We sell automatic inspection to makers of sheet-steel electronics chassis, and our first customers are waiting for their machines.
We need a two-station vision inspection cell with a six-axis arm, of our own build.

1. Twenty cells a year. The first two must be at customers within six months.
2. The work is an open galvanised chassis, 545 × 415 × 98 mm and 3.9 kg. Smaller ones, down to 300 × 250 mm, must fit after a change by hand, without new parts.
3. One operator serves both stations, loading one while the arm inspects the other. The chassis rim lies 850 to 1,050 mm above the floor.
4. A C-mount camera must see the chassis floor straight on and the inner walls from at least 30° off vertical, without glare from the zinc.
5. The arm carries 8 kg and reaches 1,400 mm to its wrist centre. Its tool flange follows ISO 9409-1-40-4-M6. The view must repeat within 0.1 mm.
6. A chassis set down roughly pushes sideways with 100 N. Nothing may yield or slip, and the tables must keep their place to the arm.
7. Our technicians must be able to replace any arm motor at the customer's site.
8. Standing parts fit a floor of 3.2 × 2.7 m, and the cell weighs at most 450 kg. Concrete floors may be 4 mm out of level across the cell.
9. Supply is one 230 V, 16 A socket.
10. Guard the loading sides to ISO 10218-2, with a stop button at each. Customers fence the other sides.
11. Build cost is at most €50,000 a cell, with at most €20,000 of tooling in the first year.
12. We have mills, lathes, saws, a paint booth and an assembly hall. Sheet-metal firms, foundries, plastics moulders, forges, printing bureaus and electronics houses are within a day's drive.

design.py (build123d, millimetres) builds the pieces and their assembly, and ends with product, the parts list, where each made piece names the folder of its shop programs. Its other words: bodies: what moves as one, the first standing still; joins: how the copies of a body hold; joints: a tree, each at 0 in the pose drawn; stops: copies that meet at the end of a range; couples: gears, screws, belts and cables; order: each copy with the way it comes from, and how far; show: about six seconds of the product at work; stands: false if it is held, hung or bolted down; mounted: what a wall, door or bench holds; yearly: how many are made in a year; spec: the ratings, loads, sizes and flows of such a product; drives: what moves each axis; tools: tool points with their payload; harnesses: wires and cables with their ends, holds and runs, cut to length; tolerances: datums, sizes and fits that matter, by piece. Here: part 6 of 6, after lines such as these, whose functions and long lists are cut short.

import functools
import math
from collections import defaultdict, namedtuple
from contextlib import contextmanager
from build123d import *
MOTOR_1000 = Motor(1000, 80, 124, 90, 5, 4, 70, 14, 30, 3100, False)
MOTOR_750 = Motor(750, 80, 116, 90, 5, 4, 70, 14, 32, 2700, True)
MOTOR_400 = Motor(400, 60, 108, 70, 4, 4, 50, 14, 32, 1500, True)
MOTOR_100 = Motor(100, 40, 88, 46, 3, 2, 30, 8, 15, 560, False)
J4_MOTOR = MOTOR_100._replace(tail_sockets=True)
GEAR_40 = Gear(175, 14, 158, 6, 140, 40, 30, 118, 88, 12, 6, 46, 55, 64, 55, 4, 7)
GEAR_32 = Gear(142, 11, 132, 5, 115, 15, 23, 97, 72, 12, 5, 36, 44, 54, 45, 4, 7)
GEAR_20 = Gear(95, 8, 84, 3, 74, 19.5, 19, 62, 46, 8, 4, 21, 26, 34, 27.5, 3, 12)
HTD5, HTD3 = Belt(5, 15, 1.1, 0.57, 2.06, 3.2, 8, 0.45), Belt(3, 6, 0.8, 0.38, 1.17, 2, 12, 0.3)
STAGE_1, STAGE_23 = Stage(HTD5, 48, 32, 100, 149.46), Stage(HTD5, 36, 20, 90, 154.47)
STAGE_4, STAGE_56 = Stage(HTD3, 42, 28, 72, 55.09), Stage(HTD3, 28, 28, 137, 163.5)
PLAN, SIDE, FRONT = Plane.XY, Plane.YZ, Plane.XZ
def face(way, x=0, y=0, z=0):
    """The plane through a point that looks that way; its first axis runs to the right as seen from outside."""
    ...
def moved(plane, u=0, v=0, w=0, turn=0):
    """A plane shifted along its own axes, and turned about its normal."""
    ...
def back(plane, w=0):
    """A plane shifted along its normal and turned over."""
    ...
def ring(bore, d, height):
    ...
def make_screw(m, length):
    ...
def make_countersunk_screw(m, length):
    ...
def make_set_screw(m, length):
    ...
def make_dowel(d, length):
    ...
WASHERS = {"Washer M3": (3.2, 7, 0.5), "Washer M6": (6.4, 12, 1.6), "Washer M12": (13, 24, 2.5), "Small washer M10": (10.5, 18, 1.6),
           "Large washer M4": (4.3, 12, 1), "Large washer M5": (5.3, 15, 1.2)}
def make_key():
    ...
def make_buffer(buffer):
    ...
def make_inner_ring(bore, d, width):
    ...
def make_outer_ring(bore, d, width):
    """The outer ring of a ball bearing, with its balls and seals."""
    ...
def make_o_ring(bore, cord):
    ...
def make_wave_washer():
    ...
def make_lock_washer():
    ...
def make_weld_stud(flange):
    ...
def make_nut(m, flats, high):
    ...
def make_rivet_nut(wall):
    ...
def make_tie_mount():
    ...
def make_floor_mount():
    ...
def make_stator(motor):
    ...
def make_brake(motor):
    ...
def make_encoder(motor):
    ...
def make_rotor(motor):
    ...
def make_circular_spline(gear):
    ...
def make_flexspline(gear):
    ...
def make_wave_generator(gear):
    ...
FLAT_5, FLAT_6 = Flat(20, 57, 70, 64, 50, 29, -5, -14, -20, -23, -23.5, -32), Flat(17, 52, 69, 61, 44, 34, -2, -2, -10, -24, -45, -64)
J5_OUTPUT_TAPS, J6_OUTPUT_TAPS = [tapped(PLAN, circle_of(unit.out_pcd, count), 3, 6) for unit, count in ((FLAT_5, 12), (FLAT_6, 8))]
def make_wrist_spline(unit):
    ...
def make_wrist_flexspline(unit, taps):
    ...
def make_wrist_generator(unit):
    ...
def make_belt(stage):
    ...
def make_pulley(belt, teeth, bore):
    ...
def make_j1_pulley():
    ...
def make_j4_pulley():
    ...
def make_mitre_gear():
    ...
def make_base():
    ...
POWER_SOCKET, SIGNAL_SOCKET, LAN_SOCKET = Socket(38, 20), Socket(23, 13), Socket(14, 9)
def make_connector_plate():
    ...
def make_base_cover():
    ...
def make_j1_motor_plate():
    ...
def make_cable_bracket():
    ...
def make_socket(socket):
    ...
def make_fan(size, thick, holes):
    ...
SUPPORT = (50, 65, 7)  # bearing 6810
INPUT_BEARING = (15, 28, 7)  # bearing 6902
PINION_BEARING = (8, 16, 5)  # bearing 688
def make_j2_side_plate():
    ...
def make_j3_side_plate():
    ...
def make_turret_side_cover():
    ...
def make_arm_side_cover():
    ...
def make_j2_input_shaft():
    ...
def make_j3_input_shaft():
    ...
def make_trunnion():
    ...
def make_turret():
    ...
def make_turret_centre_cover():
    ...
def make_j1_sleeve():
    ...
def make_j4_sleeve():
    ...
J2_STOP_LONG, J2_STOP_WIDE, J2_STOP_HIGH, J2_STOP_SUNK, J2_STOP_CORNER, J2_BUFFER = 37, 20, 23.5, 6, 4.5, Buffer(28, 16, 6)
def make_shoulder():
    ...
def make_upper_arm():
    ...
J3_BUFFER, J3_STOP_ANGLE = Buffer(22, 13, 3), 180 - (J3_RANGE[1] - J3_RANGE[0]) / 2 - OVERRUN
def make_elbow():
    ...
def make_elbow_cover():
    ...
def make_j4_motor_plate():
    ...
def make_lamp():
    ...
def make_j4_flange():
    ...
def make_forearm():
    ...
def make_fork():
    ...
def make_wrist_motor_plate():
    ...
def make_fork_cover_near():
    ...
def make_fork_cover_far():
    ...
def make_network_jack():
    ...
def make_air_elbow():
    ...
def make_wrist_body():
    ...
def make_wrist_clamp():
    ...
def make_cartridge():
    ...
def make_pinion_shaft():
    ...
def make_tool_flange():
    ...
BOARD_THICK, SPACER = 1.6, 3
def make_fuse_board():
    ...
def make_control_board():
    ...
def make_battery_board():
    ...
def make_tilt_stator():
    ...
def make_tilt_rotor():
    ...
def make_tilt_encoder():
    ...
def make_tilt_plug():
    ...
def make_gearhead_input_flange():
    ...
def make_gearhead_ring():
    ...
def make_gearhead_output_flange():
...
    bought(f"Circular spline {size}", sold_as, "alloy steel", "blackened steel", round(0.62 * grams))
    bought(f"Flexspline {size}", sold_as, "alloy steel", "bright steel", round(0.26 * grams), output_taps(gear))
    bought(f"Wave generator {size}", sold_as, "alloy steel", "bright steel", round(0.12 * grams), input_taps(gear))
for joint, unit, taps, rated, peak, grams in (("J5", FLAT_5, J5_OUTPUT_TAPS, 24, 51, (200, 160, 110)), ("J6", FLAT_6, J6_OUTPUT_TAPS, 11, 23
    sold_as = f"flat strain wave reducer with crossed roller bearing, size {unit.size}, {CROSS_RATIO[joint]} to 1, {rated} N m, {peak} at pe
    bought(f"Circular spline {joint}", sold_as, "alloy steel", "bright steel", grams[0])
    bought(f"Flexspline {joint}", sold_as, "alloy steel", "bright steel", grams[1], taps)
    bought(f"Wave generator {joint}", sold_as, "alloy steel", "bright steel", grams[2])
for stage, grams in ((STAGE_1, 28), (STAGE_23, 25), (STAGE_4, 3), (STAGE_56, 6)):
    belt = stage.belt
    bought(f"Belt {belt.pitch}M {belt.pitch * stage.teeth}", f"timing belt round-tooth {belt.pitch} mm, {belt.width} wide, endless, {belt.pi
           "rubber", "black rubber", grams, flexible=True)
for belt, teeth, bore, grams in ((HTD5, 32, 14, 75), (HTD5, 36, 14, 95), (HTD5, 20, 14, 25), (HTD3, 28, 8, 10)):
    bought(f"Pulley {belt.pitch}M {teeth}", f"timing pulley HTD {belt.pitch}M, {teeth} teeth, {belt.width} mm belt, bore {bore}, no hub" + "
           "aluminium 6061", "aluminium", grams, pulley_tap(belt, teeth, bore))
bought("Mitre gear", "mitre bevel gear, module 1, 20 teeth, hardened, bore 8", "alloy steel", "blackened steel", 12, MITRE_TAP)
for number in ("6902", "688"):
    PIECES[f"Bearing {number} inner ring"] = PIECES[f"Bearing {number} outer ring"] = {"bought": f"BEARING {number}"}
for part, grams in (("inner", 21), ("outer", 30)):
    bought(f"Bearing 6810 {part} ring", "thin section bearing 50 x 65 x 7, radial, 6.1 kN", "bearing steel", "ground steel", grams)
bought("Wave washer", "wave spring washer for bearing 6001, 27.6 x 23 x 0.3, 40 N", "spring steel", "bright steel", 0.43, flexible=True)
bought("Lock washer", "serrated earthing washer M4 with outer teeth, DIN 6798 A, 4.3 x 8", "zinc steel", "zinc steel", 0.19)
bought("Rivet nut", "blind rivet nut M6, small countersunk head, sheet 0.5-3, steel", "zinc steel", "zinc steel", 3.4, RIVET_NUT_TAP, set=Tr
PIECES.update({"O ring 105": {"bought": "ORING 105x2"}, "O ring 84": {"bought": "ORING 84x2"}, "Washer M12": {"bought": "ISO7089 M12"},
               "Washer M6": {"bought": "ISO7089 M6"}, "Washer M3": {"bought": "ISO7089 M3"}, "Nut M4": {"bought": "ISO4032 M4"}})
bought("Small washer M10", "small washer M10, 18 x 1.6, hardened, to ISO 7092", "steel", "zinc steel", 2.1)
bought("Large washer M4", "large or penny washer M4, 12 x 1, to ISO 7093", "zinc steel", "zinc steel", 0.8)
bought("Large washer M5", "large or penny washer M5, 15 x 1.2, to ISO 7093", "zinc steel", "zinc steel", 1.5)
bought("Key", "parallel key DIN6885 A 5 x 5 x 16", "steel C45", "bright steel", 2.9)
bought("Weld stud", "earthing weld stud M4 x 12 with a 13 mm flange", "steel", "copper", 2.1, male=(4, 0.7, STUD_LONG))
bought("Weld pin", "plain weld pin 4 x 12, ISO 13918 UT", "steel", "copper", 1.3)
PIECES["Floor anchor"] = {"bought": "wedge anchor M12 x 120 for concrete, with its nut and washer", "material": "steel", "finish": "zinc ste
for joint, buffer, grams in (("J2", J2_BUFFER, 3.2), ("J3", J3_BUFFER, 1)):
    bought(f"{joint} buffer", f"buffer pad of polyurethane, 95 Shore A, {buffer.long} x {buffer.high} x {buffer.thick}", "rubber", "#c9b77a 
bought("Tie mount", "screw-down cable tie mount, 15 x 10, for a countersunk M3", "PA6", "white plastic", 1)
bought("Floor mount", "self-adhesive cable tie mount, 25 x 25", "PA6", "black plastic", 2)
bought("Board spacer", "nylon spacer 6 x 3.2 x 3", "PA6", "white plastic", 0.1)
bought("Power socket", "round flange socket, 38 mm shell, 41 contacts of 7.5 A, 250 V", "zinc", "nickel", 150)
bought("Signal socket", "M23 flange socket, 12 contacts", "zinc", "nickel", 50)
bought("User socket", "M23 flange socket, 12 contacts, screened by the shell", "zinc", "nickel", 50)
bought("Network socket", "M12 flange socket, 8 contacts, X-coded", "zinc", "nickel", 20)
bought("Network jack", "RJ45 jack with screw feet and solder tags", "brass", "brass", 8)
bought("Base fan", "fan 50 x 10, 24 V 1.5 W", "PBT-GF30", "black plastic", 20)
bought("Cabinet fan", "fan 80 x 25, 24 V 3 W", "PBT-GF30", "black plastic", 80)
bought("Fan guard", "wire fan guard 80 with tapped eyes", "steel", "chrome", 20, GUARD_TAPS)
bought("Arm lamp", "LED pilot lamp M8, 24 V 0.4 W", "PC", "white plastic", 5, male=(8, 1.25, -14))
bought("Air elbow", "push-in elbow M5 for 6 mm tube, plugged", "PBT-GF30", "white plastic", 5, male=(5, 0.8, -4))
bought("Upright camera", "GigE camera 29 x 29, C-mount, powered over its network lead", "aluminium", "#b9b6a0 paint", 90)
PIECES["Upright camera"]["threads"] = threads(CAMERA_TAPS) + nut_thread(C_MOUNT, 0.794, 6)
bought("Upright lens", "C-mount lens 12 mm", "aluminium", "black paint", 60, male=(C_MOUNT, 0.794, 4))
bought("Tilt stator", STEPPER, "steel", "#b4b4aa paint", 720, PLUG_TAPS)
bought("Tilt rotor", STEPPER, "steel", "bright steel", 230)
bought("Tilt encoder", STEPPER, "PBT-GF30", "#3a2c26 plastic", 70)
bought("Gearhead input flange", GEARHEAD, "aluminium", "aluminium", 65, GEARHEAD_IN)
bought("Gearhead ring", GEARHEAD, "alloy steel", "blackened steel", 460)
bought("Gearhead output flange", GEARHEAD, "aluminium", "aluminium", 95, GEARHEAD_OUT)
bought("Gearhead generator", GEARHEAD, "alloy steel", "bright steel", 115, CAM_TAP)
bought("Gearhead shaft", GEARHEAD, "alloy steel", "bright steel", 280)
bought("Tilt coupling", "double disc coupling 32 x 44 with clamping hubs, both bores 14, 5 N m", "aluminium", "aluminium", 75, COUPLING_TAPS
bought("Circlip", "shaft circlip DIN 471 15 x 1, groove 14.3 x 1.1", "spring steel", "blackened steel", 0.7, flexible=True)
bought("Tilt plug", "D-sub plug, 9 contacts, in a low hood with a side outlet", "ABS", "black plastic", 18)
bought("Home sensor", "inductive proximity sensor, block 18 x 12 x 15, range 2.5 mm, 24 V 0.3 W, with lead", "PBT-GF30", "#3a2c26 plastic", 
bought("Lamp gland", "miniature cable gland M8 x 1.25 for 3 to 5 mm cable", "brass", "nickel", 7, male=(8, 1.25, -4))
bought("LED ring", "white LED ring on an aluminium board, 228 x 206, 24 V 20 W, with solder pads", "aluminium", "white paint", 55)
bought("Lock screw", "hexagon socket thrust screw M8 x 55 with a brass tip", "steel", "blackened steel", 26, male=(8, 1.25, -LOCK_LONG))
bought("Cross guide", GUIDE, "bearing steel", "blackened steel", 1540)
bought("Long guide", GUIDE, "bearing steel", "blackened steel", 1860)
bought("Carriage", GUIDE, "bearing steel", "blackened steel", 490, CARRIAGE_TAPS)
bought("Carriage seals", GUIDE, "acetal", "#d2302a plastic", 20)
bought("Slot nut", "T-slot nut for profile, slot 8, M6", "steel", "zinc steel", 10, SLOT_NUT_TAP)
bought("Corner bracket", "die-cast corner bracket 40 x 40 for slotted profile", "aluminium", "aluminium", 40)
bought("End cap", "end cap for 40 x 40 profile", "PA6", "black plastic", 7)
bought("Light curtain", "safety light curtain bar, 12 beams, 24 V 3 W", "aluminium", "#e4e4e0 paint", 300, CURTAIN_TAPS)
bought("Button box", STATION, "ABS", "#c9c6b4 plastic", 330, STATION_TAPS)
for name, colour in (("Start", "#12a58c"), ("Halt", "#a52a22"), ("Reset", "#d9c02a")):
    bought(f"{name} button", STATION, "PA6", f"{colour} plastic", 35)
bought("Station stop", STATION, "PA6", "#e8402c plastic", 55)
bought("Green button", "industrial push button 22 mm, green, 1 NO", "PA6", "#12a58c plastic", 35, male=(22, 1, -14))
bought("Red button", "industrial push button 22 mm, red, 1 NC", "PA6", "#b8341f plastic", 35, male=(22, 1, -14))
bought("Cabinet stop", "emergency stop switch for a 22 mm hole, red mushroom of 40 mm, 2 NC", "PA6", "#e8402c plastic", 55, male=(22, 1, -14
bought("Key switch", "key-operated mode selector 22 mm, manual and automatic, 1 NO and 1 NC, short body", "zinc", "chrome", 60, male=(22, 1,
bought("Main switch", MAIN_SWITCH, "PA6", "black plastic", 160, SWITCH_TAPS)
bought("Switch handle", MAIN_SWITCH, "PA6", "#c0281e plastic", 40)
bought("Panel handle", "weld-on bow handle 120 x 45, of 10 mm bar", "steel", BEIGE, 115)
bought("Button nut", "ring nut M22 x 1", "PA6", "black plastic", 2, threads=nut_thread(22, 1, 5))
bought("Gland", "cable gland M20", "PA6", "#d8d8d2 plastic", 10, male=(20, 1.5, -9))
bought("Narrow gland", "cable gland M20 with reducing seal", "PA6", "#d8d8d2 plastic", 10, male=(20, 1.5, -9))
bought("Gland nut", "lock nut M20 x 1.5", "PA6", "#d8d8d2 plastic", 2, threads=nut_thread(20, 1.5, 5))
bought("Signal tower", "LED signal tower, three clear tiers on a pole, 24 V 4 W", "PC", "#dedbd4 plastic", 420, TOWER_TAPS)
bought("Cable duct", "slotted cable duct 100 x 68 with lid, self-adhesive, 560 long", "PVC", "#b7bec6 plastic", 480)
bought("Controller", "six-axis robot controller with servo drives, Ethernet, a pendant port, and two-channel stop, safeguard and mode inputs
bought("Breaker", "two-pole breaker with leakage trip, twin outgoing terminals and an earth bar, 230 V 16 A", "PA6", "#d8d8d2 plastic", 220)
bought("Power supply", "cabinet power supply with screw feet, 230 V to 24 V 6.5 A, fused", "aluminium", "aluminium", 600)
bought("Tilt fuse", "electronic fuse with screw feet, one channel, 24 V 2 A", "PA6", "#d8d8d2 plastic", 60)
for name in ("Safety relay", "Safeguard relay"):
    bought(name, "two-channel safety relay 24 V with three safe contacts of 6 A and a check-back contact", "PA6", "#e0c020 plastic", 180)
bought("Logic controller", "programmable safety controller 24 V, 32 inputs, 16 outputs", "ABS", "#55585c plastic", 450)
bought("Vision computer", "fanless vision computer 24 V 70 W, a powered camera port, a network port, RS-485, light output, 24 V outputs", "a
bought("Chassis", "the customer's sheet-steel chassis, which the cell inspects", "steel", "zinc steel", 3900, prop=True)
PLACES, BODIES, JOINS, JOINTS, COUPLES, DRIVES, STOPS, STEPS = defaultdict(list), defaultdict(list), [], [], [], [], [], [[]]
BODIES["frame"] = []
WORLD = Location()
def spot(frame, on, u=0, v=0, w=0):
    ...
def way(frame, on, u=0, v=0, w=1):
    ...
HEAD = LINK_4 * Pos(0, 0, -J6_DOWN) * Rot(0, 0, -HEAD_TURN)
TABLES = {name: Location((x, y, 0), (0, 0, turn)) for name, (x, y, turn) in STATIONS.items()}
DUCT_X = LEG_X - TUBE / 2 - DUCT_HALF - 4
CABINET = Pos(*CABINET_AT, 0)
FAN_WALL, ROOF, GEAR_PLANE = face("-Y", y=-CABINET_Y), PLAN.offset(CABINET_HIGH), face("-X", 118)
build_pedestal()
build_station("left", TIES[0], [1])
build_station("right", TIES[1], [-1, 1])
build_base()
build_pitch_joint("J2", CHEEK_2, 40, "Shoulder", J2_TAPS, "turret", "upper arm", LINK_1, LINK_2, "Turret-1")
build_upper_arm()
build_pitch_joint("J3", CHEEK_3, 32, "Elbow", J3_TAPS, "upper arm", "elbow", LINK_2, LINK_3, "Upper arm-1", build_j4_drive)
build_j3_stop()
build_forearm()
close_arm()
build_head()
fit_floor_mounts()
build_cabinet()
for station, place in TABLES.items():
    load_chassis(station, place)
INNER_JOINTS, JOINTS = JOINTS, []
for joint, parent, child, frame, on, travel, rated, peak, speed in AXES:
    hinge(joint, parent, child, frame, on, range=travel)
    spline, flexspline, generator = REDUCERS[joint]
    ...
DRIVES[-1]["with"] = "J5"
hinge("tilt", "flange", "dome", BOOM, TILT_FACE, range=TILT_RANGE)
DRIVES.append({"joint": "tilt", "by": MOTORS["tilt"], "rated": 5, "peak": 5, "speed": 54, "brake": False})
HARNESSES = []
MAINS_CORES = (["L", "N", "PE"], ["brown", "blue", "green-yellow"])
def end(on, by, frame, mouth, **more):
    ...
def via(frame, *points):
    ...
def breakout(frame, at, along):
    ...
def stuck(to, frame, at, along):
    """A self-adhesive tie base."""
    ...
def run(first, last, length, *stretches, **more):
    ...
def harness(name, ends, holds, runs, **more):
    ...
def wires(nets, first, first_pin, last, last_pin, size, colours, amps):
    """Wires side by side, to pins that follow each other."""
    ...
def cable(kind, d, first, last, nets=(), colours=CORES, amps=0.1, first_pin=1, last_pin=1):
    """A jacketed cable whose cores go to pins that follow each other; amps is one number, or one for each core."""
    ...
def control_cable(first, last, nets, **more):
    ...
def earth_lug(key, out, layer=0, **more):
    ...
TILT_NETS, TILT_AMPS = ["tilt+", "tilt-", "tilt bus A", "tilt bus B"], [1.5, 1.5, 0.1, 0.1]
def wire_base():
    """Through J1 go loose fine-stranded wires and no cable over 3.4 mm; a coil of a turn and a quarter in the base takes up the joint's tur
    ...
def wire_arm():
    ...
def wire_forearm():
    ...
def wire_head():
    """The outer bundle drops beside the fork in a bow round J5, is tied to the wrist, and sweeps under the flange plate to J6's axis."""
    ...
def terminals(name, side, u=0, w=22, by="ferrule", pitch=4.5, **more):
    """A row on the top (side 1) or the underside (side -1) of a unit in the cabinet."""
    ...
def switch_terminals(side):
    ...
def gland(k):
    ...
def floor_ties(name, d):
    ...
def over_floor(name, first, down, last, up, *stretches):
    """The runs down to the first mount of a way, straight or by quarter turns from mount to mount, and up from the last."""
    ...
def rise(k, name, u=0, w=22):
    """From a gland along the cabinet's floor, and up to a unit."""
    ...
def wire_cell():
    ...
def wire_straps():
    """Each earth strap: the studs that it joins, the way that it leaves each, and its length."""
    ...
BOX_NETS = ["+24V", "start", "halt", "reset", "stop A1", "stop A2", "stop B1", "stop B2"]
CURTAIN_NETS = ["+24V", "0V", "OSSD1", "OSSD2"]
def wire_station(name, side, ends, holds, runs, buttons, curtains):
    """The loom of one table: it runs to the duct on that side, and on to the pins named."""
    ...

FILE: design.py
def wire_stations():
    duct = lambda name, s: via(TABLES[name], (s * (DUCT_X + 10), 0, 190), (s * DUCT_X, 0, 120), (s * DUCT_X, 50, 66), (s * DUCT_X, 270, 62))
    wire_station("left", 1, {"left inputs": terminals("Logic controller", -1, 30, 12)}, {"left gland": gland(6), **floor_ties("left", 10.2)}, [
        *over_floor("left", "post", 790, "left gland", 180, duct("left", 1), via(WORLD, (235, -290, 20))),
        run("left gland", "left inputs", 580, rise(6, "Logic controller", 30, 12))], ("left inputs", 1), ("left inputs", 9))
    pairs = {"buttons": ((445, -302, 15), (1, 0, 0)), "curtains": ((402, -215, 40), (0.2, 1, 0.2))}  # they part when the right table is moved
    half = lambda key, s, **more: {"by": "M17 8", "at": pairs[key][0], "out": way(WORLD, PLAN, *[s * c for c in pairs[key][1]]), "keyed": "by its insert", **more}
    wire_station("right", -1, {key: half(key, 1, mates=f"Right trunk.{key} socket") for key in pairs},
                 {"duct end": breakout(TABLES["right"], (-DUCT_X, 250, 62), (0, 1, 0)), **floor_ties("buttons", 5.8)}, [
        run("post", "duct end", 545, duct("right", -1)[:-1]), run("duct end", "curtains", 130, via(WORLD, (450, -122, 60), (418, -138, 54))),
        *over_floor("buttons", "duct end", 250, "buttons", 115, via(WORLD, (452, -145, 58), (440, -215, 20)))], ("buttons", 1), ("curtains", 1))
    harness("Right trunk", {"right inputs": terminals("Logic controller", -1, 30, 36), **{f"{key} socket": half(key, -1, mates=f"Right station.{key}") for key in pairs}},
            {"trunk": breakout(WORLD, (280, -265, 12.5), (-1, 0, 0)), "right gland": gland(5), **floor_ties("right", 11)},
            [run("buttons socket", "trunk", 130), run("curtains socket", "trunk", 140, via(WORLD, (375, -288, 24))),
             *over_floor("right", "trunk", 40, "right gland", 205),
             run("right gland", "right inputs", 580, rise(5, "Logic controller", 30, 36))],
            cables=[control_cable("buttons socket", "right inputs", BOX_NETS),
                    control_cable("curtains socket", "right inputs", CURTAIN_NETS + CURTAIN_NETS[:2], amps=0.2, last_pin=9)])

def wire_cabinet():
    plate_x, low, relay_amps = GEAR_PLANE.origin.X, ["+24V", "0V"], 0.2 + TILT_AMPS[0]
    harness("Cabinet mains", {"switched": switch_terminals(1), "line": terminals("Breaker", 1, pitch=9), "earth": earth_lug("cabinet", (0, 0, -1))},
            {"mains tie": stuck("Mounting plate-1", CABINET, (plate_x - 5.8, 205, 540), (0, 0, -1))},
            [run("switched", "mains tie", 465, via(CABINET, (-45, 285, 775), (40, 235, 775), (100, 208, 660))), run("mains tie", "line", 172), run("earth", "line", 180)],
            cables=[cable("3x2.5 cable", 10, "switched", "line", *MAINS_CORES, 11)], wires=wires(["PE"], "line", 4, "earth", 1, "2.5 mm2", ["green-yellow"], 0))
    harness("Supply feed", {"feed": terminals("Breaker", -1, w=32, pitch=9), "supply in": terminals("Power supply", -1, w=44)}, {},
            [run("feed", "supply in", 200, via(CABINET, (76, 203, 215)))], cables=[cable("3x2.5 cable", 10, "feed", "supply in", *MAINS_CORES, 0.7)])
    harness("Relay feed", {"fuse out": terminals("Tilt fuse", -1, w=34), "relay supply": terminals("Safety relay", 1, w=44)}, {},
            [run("fuse out", "relay supply", 170)], cables=[cable("2x0.75 cable", 5, "fuse out", "relay supply", ["+24V fused", "0V"], amps=relay_amps)])
    ends = {"supply out": terminals("Power supply", 1, w=44), "fuse in": terminals("Tilt fuse", -1, w=12),
            "relay": terminals("Safety relay", 1), "guard relay": terminals("Safeguard relay", 1), "guard supply": terminals("Safeguard relay", 1, w=44),
            "logic": terminals("Logic controller", 1, pitch=4), "vision": terminals("Vision computer", 1),
            "tower": end("Signal tower-1", "spring", CABINET, back(moved(ROOF, *TOWER_AT)), pitch=2),
            "fan": end("Cabinet fan-1", "lead", CABINET, face("+X", CABINET_FAN[0] + 40, 16 - CABINET_Y, CABINET_FAN[1]), pitch=2)}
    for key, button, at in zip(("off", "on", "home", "stop", "key"), ("Red button-1", "Green button-1", "Green button-2", "Cabinet stop-1", "Key switch-1"),
                               (*CABINET_BUTTONS, KEY_SWITCH_AT)):
        ends[key] = end(button, "ferrule", CABINET, back(moved(ROOF, *at), -40), pitch=4)
    holds = {key: stuck("Mounting plate-1", CABINET, (plate_x - lift, y, z), along) for key, y, z, lift, along in (
        ("first tie", 110, 500, 6.3, (0, 1, 0)), ("second tie", -130, 500, 5.5, (0, 1, 0)), ("riser", -20, 600, 7.2, (0, 0, 1)))}
    holds["roof"] = stuck("Cabinet roof-1", CABINET, (70, 40, CABINET_HIGH - 6.5), (-1, 1, 0))
    holds["hub"] = breakout(CABINET, (plate_x - 12, -20, 530), (0, 0, 1))
    runs = [run("supply out", "first tie", 145), run("first tie", "hub", 140), run("logic", "hub", 165), run("hub", "second tie", 120),
            run("relay", "hub", 210), run("fuse in", "hub", 150), run("guard relay", "hub", 175), run("guard supply", "hub", 180),
            run("second tie", "vision", 155), run("second tie", "fan", 250), run("hub", "riser", 75), run("riser", "roof", 340, cover="ties"), run("riser", "tower", 430, cover="ties"),
            run("roof", "off", 140), run("roof", "on", 140), run("roof", "home", 190), run("roof", "key", 170), run("roof", "stop", 215, cover="ties")]
    listed = [cable("2x0.75 cable", 5, "supply out", load, low, amps=amps, first_pin=2 * k + 1)
              for k, (load, amps) in enumerate((("fuse in", relay_amps), ("guard supply", 0.2), ("logic", 1.2), ("vision", 3), ("fan", 0.2)))]
    pin = 3
    for load, first_pin, nets in (("relay", 1, ["enable A", "enable B", "check out", "check back"]),
                                  ("guard relay", 1, ["guard shut A", "guard shut B", "guard check out", "guard check back"]), ("vision", 3, ["ready", "pass", "fail", "0V"]),
                                  ("tower", 1, ["red tier", "amber tier", "green tier", "0V"]), ("off", 1, ["+24V", "off"]), ("on", 1, ["+24V", "on"]),
                                  ("home", 1, ["+24V", "home"]), ("key", 1, ["key A", "automatic", "key B", "manual"]), ("stop", 1, BOX_NETS[4:])):
        listed.append(control_cable("logic", load, nets, first_pin=pin, last_pin=first_pin))
        pin += len(nets)
    harness("Cabinet", ends, holds, runs, cables=listed)


wire_base()
wire_arm()
wire_forearm()
wire_head()
wire_cell()
wire_straps()
wire_stations()
wire_cabinet()


def copies(name, piece):
    return [place * piece for place in PLACES[name]]


if __name__ == "__main__":
    assembly = Compound(children=[
        *copies("Pedestal foot", make_pedestal_foot()),  # Pedestal foot
        *copies("Pedestal column", make_pedestal_column()),  # Pedestal column
        *copies("Pedestal head", make_pedestal_head()),  # Pedestal head
        *copies("Pad leg", make_pad_leg()),  # Pad leg
        *copies("Tie pad", make_tie_pad()),  # Tie pad
        *copies("Weld stud", make_weld_stud(13)),  # Weld stud
        *copies("Weld pin", make_weld_stud(5.5)),  # Weld pin
        *copies("Nut M4", make_nut(4, 7, 3.2)),  # Nut M4
        *copies("Floor anchor", make_floor_anchor()),  # Floor anchor
        *copies("Dowel 8x20", make_dowel(8, 20)),  # Dowel 8x20
        *copies("Robot plate", make_robot_plate()),  # Robot plate
        *copies("Screw M12x20", make_screw(12, 20)),  # Screw M12x20
        *copies("Table leg", make_table_leg()),  # Table leg
        *copies("Front rail", make_front_rail()),  # Front rail
        *copies("Rear rail", make_rear_rail()),  # Rear rail
        *copies("Cross tube", make_cross_tube()),  # Cross tube
        *copies("Top tube", make_top_tube()),  # Top tube
        *copies("Table post", make_table_post()),  # Table post
        *copies("Floor tube", make_floor_tube()),  # Floor tube
        *copies("Tie tube", make_tie_tube()),  # Tie tube
        *copies("Table shelf", make_table_shelf()),  # Table shelf
        *copies("Rivet nut", make_rivet_nut(TUBE_WALL)),  # Rivet nut
        *copies("Tie bar", make_tie_bar()),  # Tie bar
        *copies("Screw M6x25", make_screw(6, 25)),  # Screw M6x25
        *copies("Screw M6x20", make_screw(6, 20)),  # Screw M6x20
        *copies("Cable duct", make_cable_duct()),  # Cable duct
        *copies("Controller", make_controller()),  # Controller
        *copies("Frame rail", make_frame_rail()),  # Frame rail
        *copies("Slot nut", make_slot_nut()),  # Slot nut
        *copies("Frame upright left", make_frame_upright_left()),  # Frame upright left
        *copies("Screw M8x45", make_screw(8, 45)),  # Screw M8x45
        *copies("Outrigger", make_outrigger()),  # Outrigger
        *copies("End cap", make_end_cap()),  # End cap
        *copies("Corner bracket", make_corner_bracket()),  # Corner bracket
        *copies("Screw M6x16", make_screw(6, 16)),  # Screw M6x16
        *copies("Frame upright right", make_frame_upright_right()),  # Frame upright right
        *copies("Screw M6x40", make_screw(6, 40)),  # Screw M6x40
        *copies("Light curtain", make_light_curtain()),  # Light curtain
        *copies("Curtain tab", make_curtain_tab()),  # Curtain tab
        *copies("Screw M4x8", make_screw(4, 8)),  # Screw M4x8
        *copies("Screw M6x14", make_screw(6, 14)),  # Screw M6x14
        *copies("Box bracket", make_box_bracket()),  # Box bracket
        *copies("Start button", make_push_button()),  # Start button
        *copies("Halt button", make_push_button()),  # Halt button
        *copies("Reset button", make_push_button()),  # Reset button
        *copies("Station stop", make_stop_button()),  # Station stop
        *copies("Button box", make_button_box()),  # Button box
        *copies("Screw M4x12", make_screw(4, 12)),  # Screw M4x12
        *copies("Table top", make_table_top()),  # Table top
        *copies("Post foot", make_post_foot()),  # Post foot
        *copies("Front fixed post", make_front_fixed_post()),  # Front fixed post
        *copies("Screw M6x30", make_screw(6, 30)),  # Screw M6x30
        *copies("Cross guide", make_guide_rail(CROSS_LONG)),  # Cross guide
        *copies("Carriage", make_carriage()),  # Carriage
        *copies("Carriage seals", make_carriage_seals()),  # Carriage seals
        *copies("End stop", make_end_stop()),  # End stop
        *copies("Beam", make_beam()),  # Beam
        *copies("Rear fixed post", make_rear_fixed_post()),  # Rear fixed post
        *copies("Screw M6x12", make_screw(6, 12)),  # Screw M6x12
        *copies("Lock screw", make_screw(8, LOCK_LONG)),  # Lock screw
        *copies("Long guide", make_guide_rail(GUIDE_LONG)),  # Long guide
        *copies("Slide plate", make_slide_plate()),  # Slide plate
        *copies("Front sliding post", make_front_sliding_post()),  # Front sliding post
        *copies("Rear sliding post", make_rear_sliding_post()),  # Rear sliding post
        *copies("Nest", make_nest()),  # Nest
        *copies("Base", make_base()),  # Base
        *copies("Washer M12", ring(*WASHERS["Washer M12"])),  # Washer M12
        *copies("Set screw M12x12", make_set_screw(12, 12)),  # Set screw M12x12
        *copies("Screw M12x45", make_screw(12, 45)),  # Screw M12x45
        *copies("Lock washer", make_lock_washer()),  # Lock washer
        *copies("Tie mount", make_tie_mount()),  # Tie mount
        *copies("Screw M3x8", make_screw(3, 8)),  # Screw M3x8
        *copies("Circular spline 40", make_circular_spline(GEAR_40)),  # Circular spline 40
        *copies("Flexspline 40", make_flexspline(GEAR_40)),  # Flexspline 40
        *copies("Wave generator 40", make_wave_generator(GEAR_40)),  # Wave generator 40
        *copies("J1 pulley", make_j1_pulley()),  # J1 pulley
        *copies("Screw M4x25", make_screw(4, 25)),  # Screw M4x25
        *copies("J1 motor plate", make_j1_motor_plate()),  # J1 motor plate
        *copies("Stator 1000 W", make_stator(MOTOR_1000)),  # Stator 1000 W
        *copies("Brake 1000 W", make_brake(MOTOR_1000)),  # Brake 1000 W
        *copies("Encoder 1000 W", make_encoder(MOTOR_1000)),  # Encoder 1000 W
        *copies("Rotor 1000 W", make_rotor(MOTOR_1000)),  # Rotor 1000 W
        *copies("Screw M5x12", make_screw(5, 12)),  # Screw M5x12
        *copies("Key", make_key()),  # Key
        *copies("Pulley 5M 32", make_pulley(HTD5, 32, 14)),  # Pulley 5M 32
        *copies("Set screw M5x6", make_set_screw(5, 6)),  # Set screw M5x6
        *copies("Belt 5M 500", make_belt(STAGE_1)),  # Belt 5M 500
        *copies("O ring 105", make_o_ring(105, 2)),  # O ring 105
        *copies("Turret", make_turret()),  # Turret
        *copies("Washer M6", ring(*WASHERS["Washer M6"])),  # Washer M6
        *copies("J1 sleeve", make_j1_sleeve()),  # J1 sleeve
        *copies("Screw M3x10", make_screw(3, 10)),  # Screw M3x10
        *copies("Shoulder", make_shoulder()),  # Shoulder
        *copies("J2 input shaft", make_j2_input_shaft()),  # J2 input shaft
        *copies("Screw M4x10", make_screw(4, 10)),  # Screw M4x10
        *copies("Bearing 6810 inner ring", make_inner_ring(*SUPPORT)),  # Bearing 6810 inner ring
        *copies("Bearing 6810 outer ring", make_outer_ring(*SUPPORT)),  # Bearing 6810 outer ring
        *copies("Trunnion", make_trunnion()),  # Trunnion
        *copies("Dowel 5x16", make_dowel(5, 16)),  # Dowel 5x16
        *copies("J2 side plate", make_j2_side_plate()),  # J2 side plate
        *copies("Wave washer", make_wave_washer()),  # Wave washer
        *copies("Bearing 6902 inner ring", make_inner_ring(*INPUT_BEARING)),  # Bearing 6902 inner ring
        *copies("Bearing 6902 outer ring", make_outer_ring(*INPUT_BEARING)),  # Bearing 6902 outer ring
        *copies("Stator 750 W", make_stator(MOTOR_750)),  # Stator 750 W
        *copies("Brake 750 W", make_brake(MOTOR_750)),  # Brake 750 W
        *copies("Encoder 750 W", make_encoder(MOTOR_750)),  # Encoder 750 W
        *copies("Rotor 750 W", make_rotor(MOTOR_750)),  # Rotor 750 W
        *copies("Large washer M5", ring(*WASHERS["Large washer M5"])),  # Large washer M5
        *copies("Screw M5x20", make_screw(5, 20)),  # Screw M5x20
        *copies("Screw M8x20", make_screw(8, 20)),  # Screw M8x20
        *copies("Pulley 5M 36", make_pulley(HTD5, 36, 14)),  # Pulley 5M 36
        *copies("Pulley 5M 20", make_pulley(HTD5, 20, 14)),  # Pulley 5M 20
        *copies("Belt 5M 450", make_belt(STAGE_23)),  # Belt 5M 450
        *copies("Joint stop", make_joint_stop()),  # Joint stop
        *copies("J2 buffer", make_buffer(J2_BUFFER)),  # J2 buffer
        *copies("Cable bracket", make_cable_bracket()),  # Cable bracket
        *copies("Upper arm", make_upper_arm()),  # Upper arm
        *copies("Small washer M10", ring(*WASHERS["Small washer M10"])),  # Small washer M10
        *copies("Screw M10x30", make_screw(10, 30)),  # Screw M10x30
        *copies("Elbow", make_elbow()),  # Elbow
        *copies("Circular spline 20", make_circular_spline(GEAR_20)),  # Circular spline 20
        *copies("Flexspline 20", make_flexspline(GEAR_20)),  # Flexspline 20
        *copies("Wave generator 20", make_wave_generator(GEAR_20)),  # Wave generator 20
        *copies("J4 pulley", make_j4_pulley()),  # J4 pulley
        *copies("Screw M3x14", make_screw(3, 14)),  # Screw M3x14
        *copies("J4 motor plate", make_j4_motor_plate()),  # J4 motor plate
        *copies("Stator 100 W axial", make_stator(J4_MOTOR)),  # Stator 100 W axial
        *copies("Brake 100 W", make_brake(MOTOR_100)),  # Brake 100 W
        *copies("Encoder 100 W axial", make_encoder(J4_MOTOR)),  # Encoder 100 W axial
        *copies("Rotor 100 W", make_rotor(MOTOR_100)),  # Rotor 100 W
        *copies("Pulley 3M 28", make_pulley(HTD3, 28, 8)),  # Pulley 3M 28
        *copies("Set screw M3x6", make_set_screw(3, 6)),  # Set screw M3x6
        *copies("Belt 3M 216", make_belt(STAGE_4)),  # Belt 3M 216
        *copies("Washer M3", ring(*WASHERS["Washer M3"])),  # Washer M3
        *copies("Circular spline 32", make_circular_spline(GEAR_32)),  # Circular spline 32
        *copies("Flexspline 32", make_flexspline(GEAR_32)),  # Flexspline 32
        *copies("Wave generator 32", make_wave_generator(GEAR_32)),  # Wave generator 32
        *copies("J3 input shaft", make_j3_input_shaft()),  # J3 input shaft
        *copies("J3 side plate", make_j3_side_plate()),  # J3 side plate
        *copies("O ring 84", make_o_ring(84, 2)),  # O ring 84
        *copies("Stator 400 W", make_stator(MOTOR_400)),  # Stator 400 W
        *copies("Brake 400 W", make_brake(MOTOR_400)),  # Brake 400 W
        *copies("Encoder 400 W", make_encoder(MOTOR_400)),  # Encoder 400 W
        *copies("Rotor 400 W", make_rotor(MOTOR_400)),  # Rotor 400 W
        *copies("Large washer M4", ring(*WASHERS["Large washer M4"])),  # Large washer M4
        *copies("Screw M4x18", make_screw(4, 18)),  # Screw M4x18
        *copies("Screw M5x14", make_screw(5, 14)),  # Screw M5x14
        *copies("Elbow stop", make_elbow_stop()),  # Elbow stop
        *copies("J3 buffer", make_buffer(J3_BUFFER)),  # J3 buffer
        *copies("J4 flange", make_j4_flange()),  # J4 flange
        *copies("Screw M4x16", make_screw(4, 16)),  # Screw M4x16
        *copies("J4 sleeve", make_j4_sleeve()),  # J4 sleeve
        *copies("Dowel 4x10", make_dowel(4, 10)),  # Dowel 4x10
        *copies("Forearm", make_forearm()),  # Forearm
        *copies("Fork", make_fork()),  # Fork
        *copies("Wrist body", make_wrist_body()),  # Wrist body
        *copies("Circular spline J5", make_wrist_spline(FLAT_5)),  # Circular spline J5
        *copies("Flexspline J5", make_wrist_flexspline(FLAT_5, J5_OUTPUT_TAPS)),  # Flexspline J5
        *copies("Wave generator J5", make_wrist_generator(FLAT_5)),  # Wave generator J5
        *copies("Dowel 3x8", make_dowel(3, 8)),  # Dowel 3x8
        *copies("Cartridge", make_cartridge()),  # Cartridge
        *copies("Bearing 688 inner ring", make_inner_ring(*PINION_BEARING)),  # Bearing 688 inner ring
        *copies("Bearing 688 outer ring", make_outer_ring(*PINION_BEARING)),  # Bearing 688 outer ring
        *copies("Pinion shaft", make_pinion_shaft()),  # Pinion shaft
        *copies("Mitre gear", make_mitre_gear()),  # Mitre gear
        *copies("Set screw M3x4", make_set_screw(3, 4)),  # Set screw M3x4
        *copies("Screw M3x20", make_screw(3, 20)),  # Screw M3x20
        *copies("Circular spline J6", make_wrist_spline(FLAT_6)),  # Circular spline J6
        *copies("Flexspline J6", make_wrist_flexspline(FLAT_6, J6_OUTPUT_TAPS)),  # Flexspline J6
        *copies("Wave generator J6", make_wrist_generator(FLAT_6)),  # Wave generator J6
        *copies("Tool flange", make_tool_flange()),  # Tool flange
        *copies("Wrist motor plate", make_wrist_motor_plate()),  # Wrist motor plate
        *copies("Stator 100 W", make_stator(MOTOR_100)),  # Stator 100 W
        *copies("Encoder 100 W", make_encoder(MOTOR_100)),  # Encoder 100 W
        *copies("Belt 3M 411", make_belt(STAGE_56)),  # Belt 3M 411
        *copies("Board spacer", ring(3.2, 6, SPACER)),  # Board spacer
        *copies("Control board", make_control_board()),  # Control board
        *copies("Battery board", make_battery_board()),  # Battery board
        *copies("Arm lamp", make_lamp()),  # Arm lamp
        *copies("Air elbow", make_air_elbow()),  # Air elbow
        *copies("Network jack", make_network_jack()),  # Network jack
        *copies("Signal socket", make_socket(SIGNAL_SOCKET)),  # Signal socket
        *copies("User socket", make_socket(SIGNAL_SOCKET)),  # User socket
        *copies("Connector plate", make_connector_plate()),  # Connector plate
        *copies("Power socket", make_socket(POWER_SOCKET)),  # Power socket
        *copies("Screw M3x6", make_screw(3, 6)),  # Screw M3x6
        *copies("Network socket", make_socket(LAN_SOCKET)),  # Network socket
        *copies("Base fan", make_fan(50, 10, 20)),  # Base fan
        *copies("Base cover", make_base_cover()),  # Base cover
        *copies("Turret centre cover", make_turret_centre_cover()),  # Turret centre cover
        *copies("Turret side cover", make_turret_side_cover()),  # Turret side cover
        *copies("Arm side cover", make_arm_side_cover()),  # Arm side cover
        *copies("Elbow cover", make_elbow_cover()),  # Elbow cover
        *copies("Fork cover near", make_fork_cover_near()),  # Fork cover near
        *copies("Fork cover far", make_fork_cover_far()),  # Fork cover far
        *copies("Dowel 6x12", make_dowel(6, 12)),  # Dowel 6x12
        *copies("Flange plate", make_flange_plate()),  # Flange plate
        *copies("Screw M6x10", make_screw(6, 10)),  # Screw M6x10
        *copies("Offset bracket", make_offset_bracket()),  # Offset bracket
        *copies("Drop plate", make_drop_plate()),  # Drop plate
        *copies("Set screw M4x6", make_set_screw(4, 6)),  # Set screw M4x6
        *copies("Dome plate", make_dome_plate()),  # Dome plate
        *copies("Crown block", make_crown_block()),  # Crown block
        *copies("Dome", make_dome()),  # Dome
        *copies("Lamp ring", make_lamp_ring()),  # Lamp ring
        *copies("LED ring", ring(206, 228, 2)),  # LED ring
        *copies("Set screw M3x5", make_set_screw(3, 5)),  # Set screw M3x5
        *copies("Cable block", make_cable_block()),  # Cable block
        *copies("Screw M4x20", make_screw(4, 20)),  # Screw M4x20
        *copies("Camera bracket", make_camera_bracket()),  # Camera bracket
        *copies("Upright camera", make_camera(UPRIGHT_CAMERA)),  # Upright camera
        *copies("Upright lens", make_upright_lens()),  # Upright lens
        *copies("Cabinet floor", make_cabinet_floor()),  # Cabinet floor
        *copies("Cabinet fan side", make_cabinet_fan_side()),  # Cabinet fan side
        *copies("Cabinet side", make_cabinet_side()),  # Cabinet side
        *copies("Mounting plate", make_mounting_plate()),  # Mounting plate
        *copies("Panel strip", make_panel_strip()),  # Panel strip
        *copies("Cabinet roof", make_cabinet_roof()),  # Cabinet roof
        *copies("Cabinet panel", make_cabinet_panel()),  # Cabinet panel
        *copies("Screw M4x6", make_screw(4, 6)),  # Screw M4x6
        *copies("Main switch", make_main_switch()),  # Main switch
        *copies("Switch handle", make_switch_handle()),  # Switch handle
        *copies("Red button", make_push_button()),  # Red button
        *copies("Button nut", make_ring_nut(22)),  # Button nut
        *copies("Green button", make_push_button()),  # Green button
        *copies("Cabinet stop", make_stop_button()),  # Cabinet stop
        *copies("Key switch", make_key_switch()),  # Key switch
        *copies("Signal tower", make_signal_tower()),  # Signal tower
        *copies("Fan guard", make_fan_guard()),  # Fan guard
        *copies("Cabinet fan", make_fan(80, 25, FAN_HOLES)),  # Cabinet fan
        *copies("Screw M4x30", make_screw(4, 30)),  # Screw M4x30
        *copies("Gland", make_gland()),  # Gland
        *copies("Gland nut", make_ring_nut(20)),  # Gland nut
        *copies("Narrow gland", make_gland(7.9)),  # Narrow gland
        *copies("Breaker", make_device(DEVICES["Breaker"])),  # Breaker
        *copies("Power supply", make_device(DEVICES["Power supply"])),  # Power supply
        *copies("Safety relay", make_device(DEVICES["Safety relay"])),  # Safety relay
        *copies("Safeguard relay", make_device(DEVICES["Safeguard relay"])),  # Safeguard relay
        *copies("Logic controller", make_device(DEVICES["Logic controller"])),  # Logic controller
        *copies("Vision computer", make_device(DEVICES["Vision computer"])),  # Vision computer
        *copies("Tilt fuse", make_device(DEVICES["Tilt fuse"])),  # Tilt fuse
        *copies("Panel handle", make_panel_handle()),  # Panel handle
        *copies("Floor mount", make_floor_mount()),  # Floor mount
        *copies("Tie spacer", make_tie_spacer()),  # Tie spacer
        *copies("Fuse board", make_fuse_board()),  # Fuse board
        *copies("Lamp gland", make_lamp_gland()),  # Lamp gland
        *copies("Countersunk screw M3x8", make_countersunk_screw(3, 8)),  # Countersunk screw M3x8
        *copies("Countersunk screw M4x10", make_countersunk_screw(4, 10)),  # Countersunk screw M4x10
        *copies("Dowel 6x40", make_dowel(6, 40)),  # Dowel 6x40
        *copies("Screw M6x45", make_screw(6, 45)),  # Screw M6x45
        *copies("Screw M10x40", make_screw(10, 40)),  # Screw M10x40
        *copies("Screw M3x12", make_screw(3, 12)),  # Screw M3x12
        *copies("Gusset", make_gusset()),  # Gusset
        *copies("Bearing bush", make_bearing_bush()),  # Bearing bush
        *copies("Tilt shaft", make_tilt_shaft()),  # Tilt shaft
        *copies("Circlip", make_circlip()),  # Circlip
        *copies("Home sensor", make_home_sensor()),  # Home sensor
        *copies("Coupling housing", make_coupling_housing()),  # Coupling housing
        *copies("Gearhead input flange", make_gearhead_input_flange()),  # Gearhead input flange
        *copies("Gearhead ring", make_gearhead_ring()),  # Gearhead ring
        *copies("Gearhead output flange", make_gearhead_output_flange()),  # Gearhead output flange
        *copies("Gearhead generator", make_gearhead_generator()),  # Gearhead generator
        *copies("Gearhead shaft", make_gearhead_shaft()),  # Gearhead shaft
        *copies("Tilt encoder", make_tilt_encoder()),  # Tilt encoder
        *copies("Tilt stator", make_tilt_stator()),  # Tilt stator
        *copies("Tilt rotor", make_tilt_rotor()),  # Tilt rotor
        *copies("Tilt coupling", make_tilt_coupling()),  # Tilt coupling
        *copies("Tilt plug", make_tilt_plug()),  # Tilt plug
        *copies("Swing plate", make_swing_plate()),  # Swing plate
        *copies("Dome web", make_dome_web()),  # Dome web
        *copies("Home flag", make_home_flag()),  # Home flag
        *copies("Screw M4x14", make_screw(4, 14)),  # Screw M4x14
        *copies("Screw M5x90", make_screw(5, 90)),  # Screw M5x90
        *copies("Screw M3x25", make_screw(3, 25)),  # Screw M3x25
        *copies("Wrist clamp", make_wrist_clamp()),  # Wrist clamp
        *copies("Screw M3x16", make_screw(3, 16)),  # Screw M3x16
        *copies("Chassis", make_chassis()),  # Chassis
    ])

product = {
    "name": "Two-station vision inspection cell with a six-axis arm",
    "yearly": 20,
    "pieces": PIECES,
    "bodies": dict(BODIES),
    "joins": JOINS,
    "joints": JOINTS + INNER_JOINTS,
    "stops": STOPS,
    "couples": COUPLES,
    "drives": DRIVES,
    "tools": [{"on": "Tool flange-1", "at": spot(HEAD, PLAN), "payload_kg": 8}],
    "harnesses": HARNESSES,
    # In the weldments the dowel holes are reamed through both pieces while their screws hold them in line; the sliding side is then opened to size.
    "tolerances": {"together": [["Pedestal head", "Robot plate"], ["Tie bar", "Tie tube"], ["Tie bar", "Tie pad"]]},
    "stands": False,  # the pedestal is bolted to the floor
    "mounted": ["Pedestal foot-1", *[f"{name}-{n + 1}" for name in ("Floor anchor", "Floor mount") for n in range(len(PLACES[name]))]],
    "order": STEPS[0],
    "show": [{"move": {"J1": 12, "J2": 10, "J3": -36, "J5": 26, "J6": 180}, "seconds": 1.8}, {"light": True, "seconds": 0.4},
             {"move": {"J3": -30, "J4": 20, "J5": 20, "tilt": 30}, "seconds": 1.1},
             {"move": {"J1": 95, "J2": -6, "J3": -20, "J4": 0, "J5": 26, "J6": 0, "tilt": -35}, "seconds": 2.3}, {"light": True, "seconds": 0.4},
             {"move": {"J1": 0, "J2": 0, "J3": 0, "J5": 0, "tilt": 0}, "seconds": 2}],
    "spec": {"grams": 390000, "volts": 230, "watts": 2500, "mates": [["Tool flange-1", "PCD 40"]]},
}
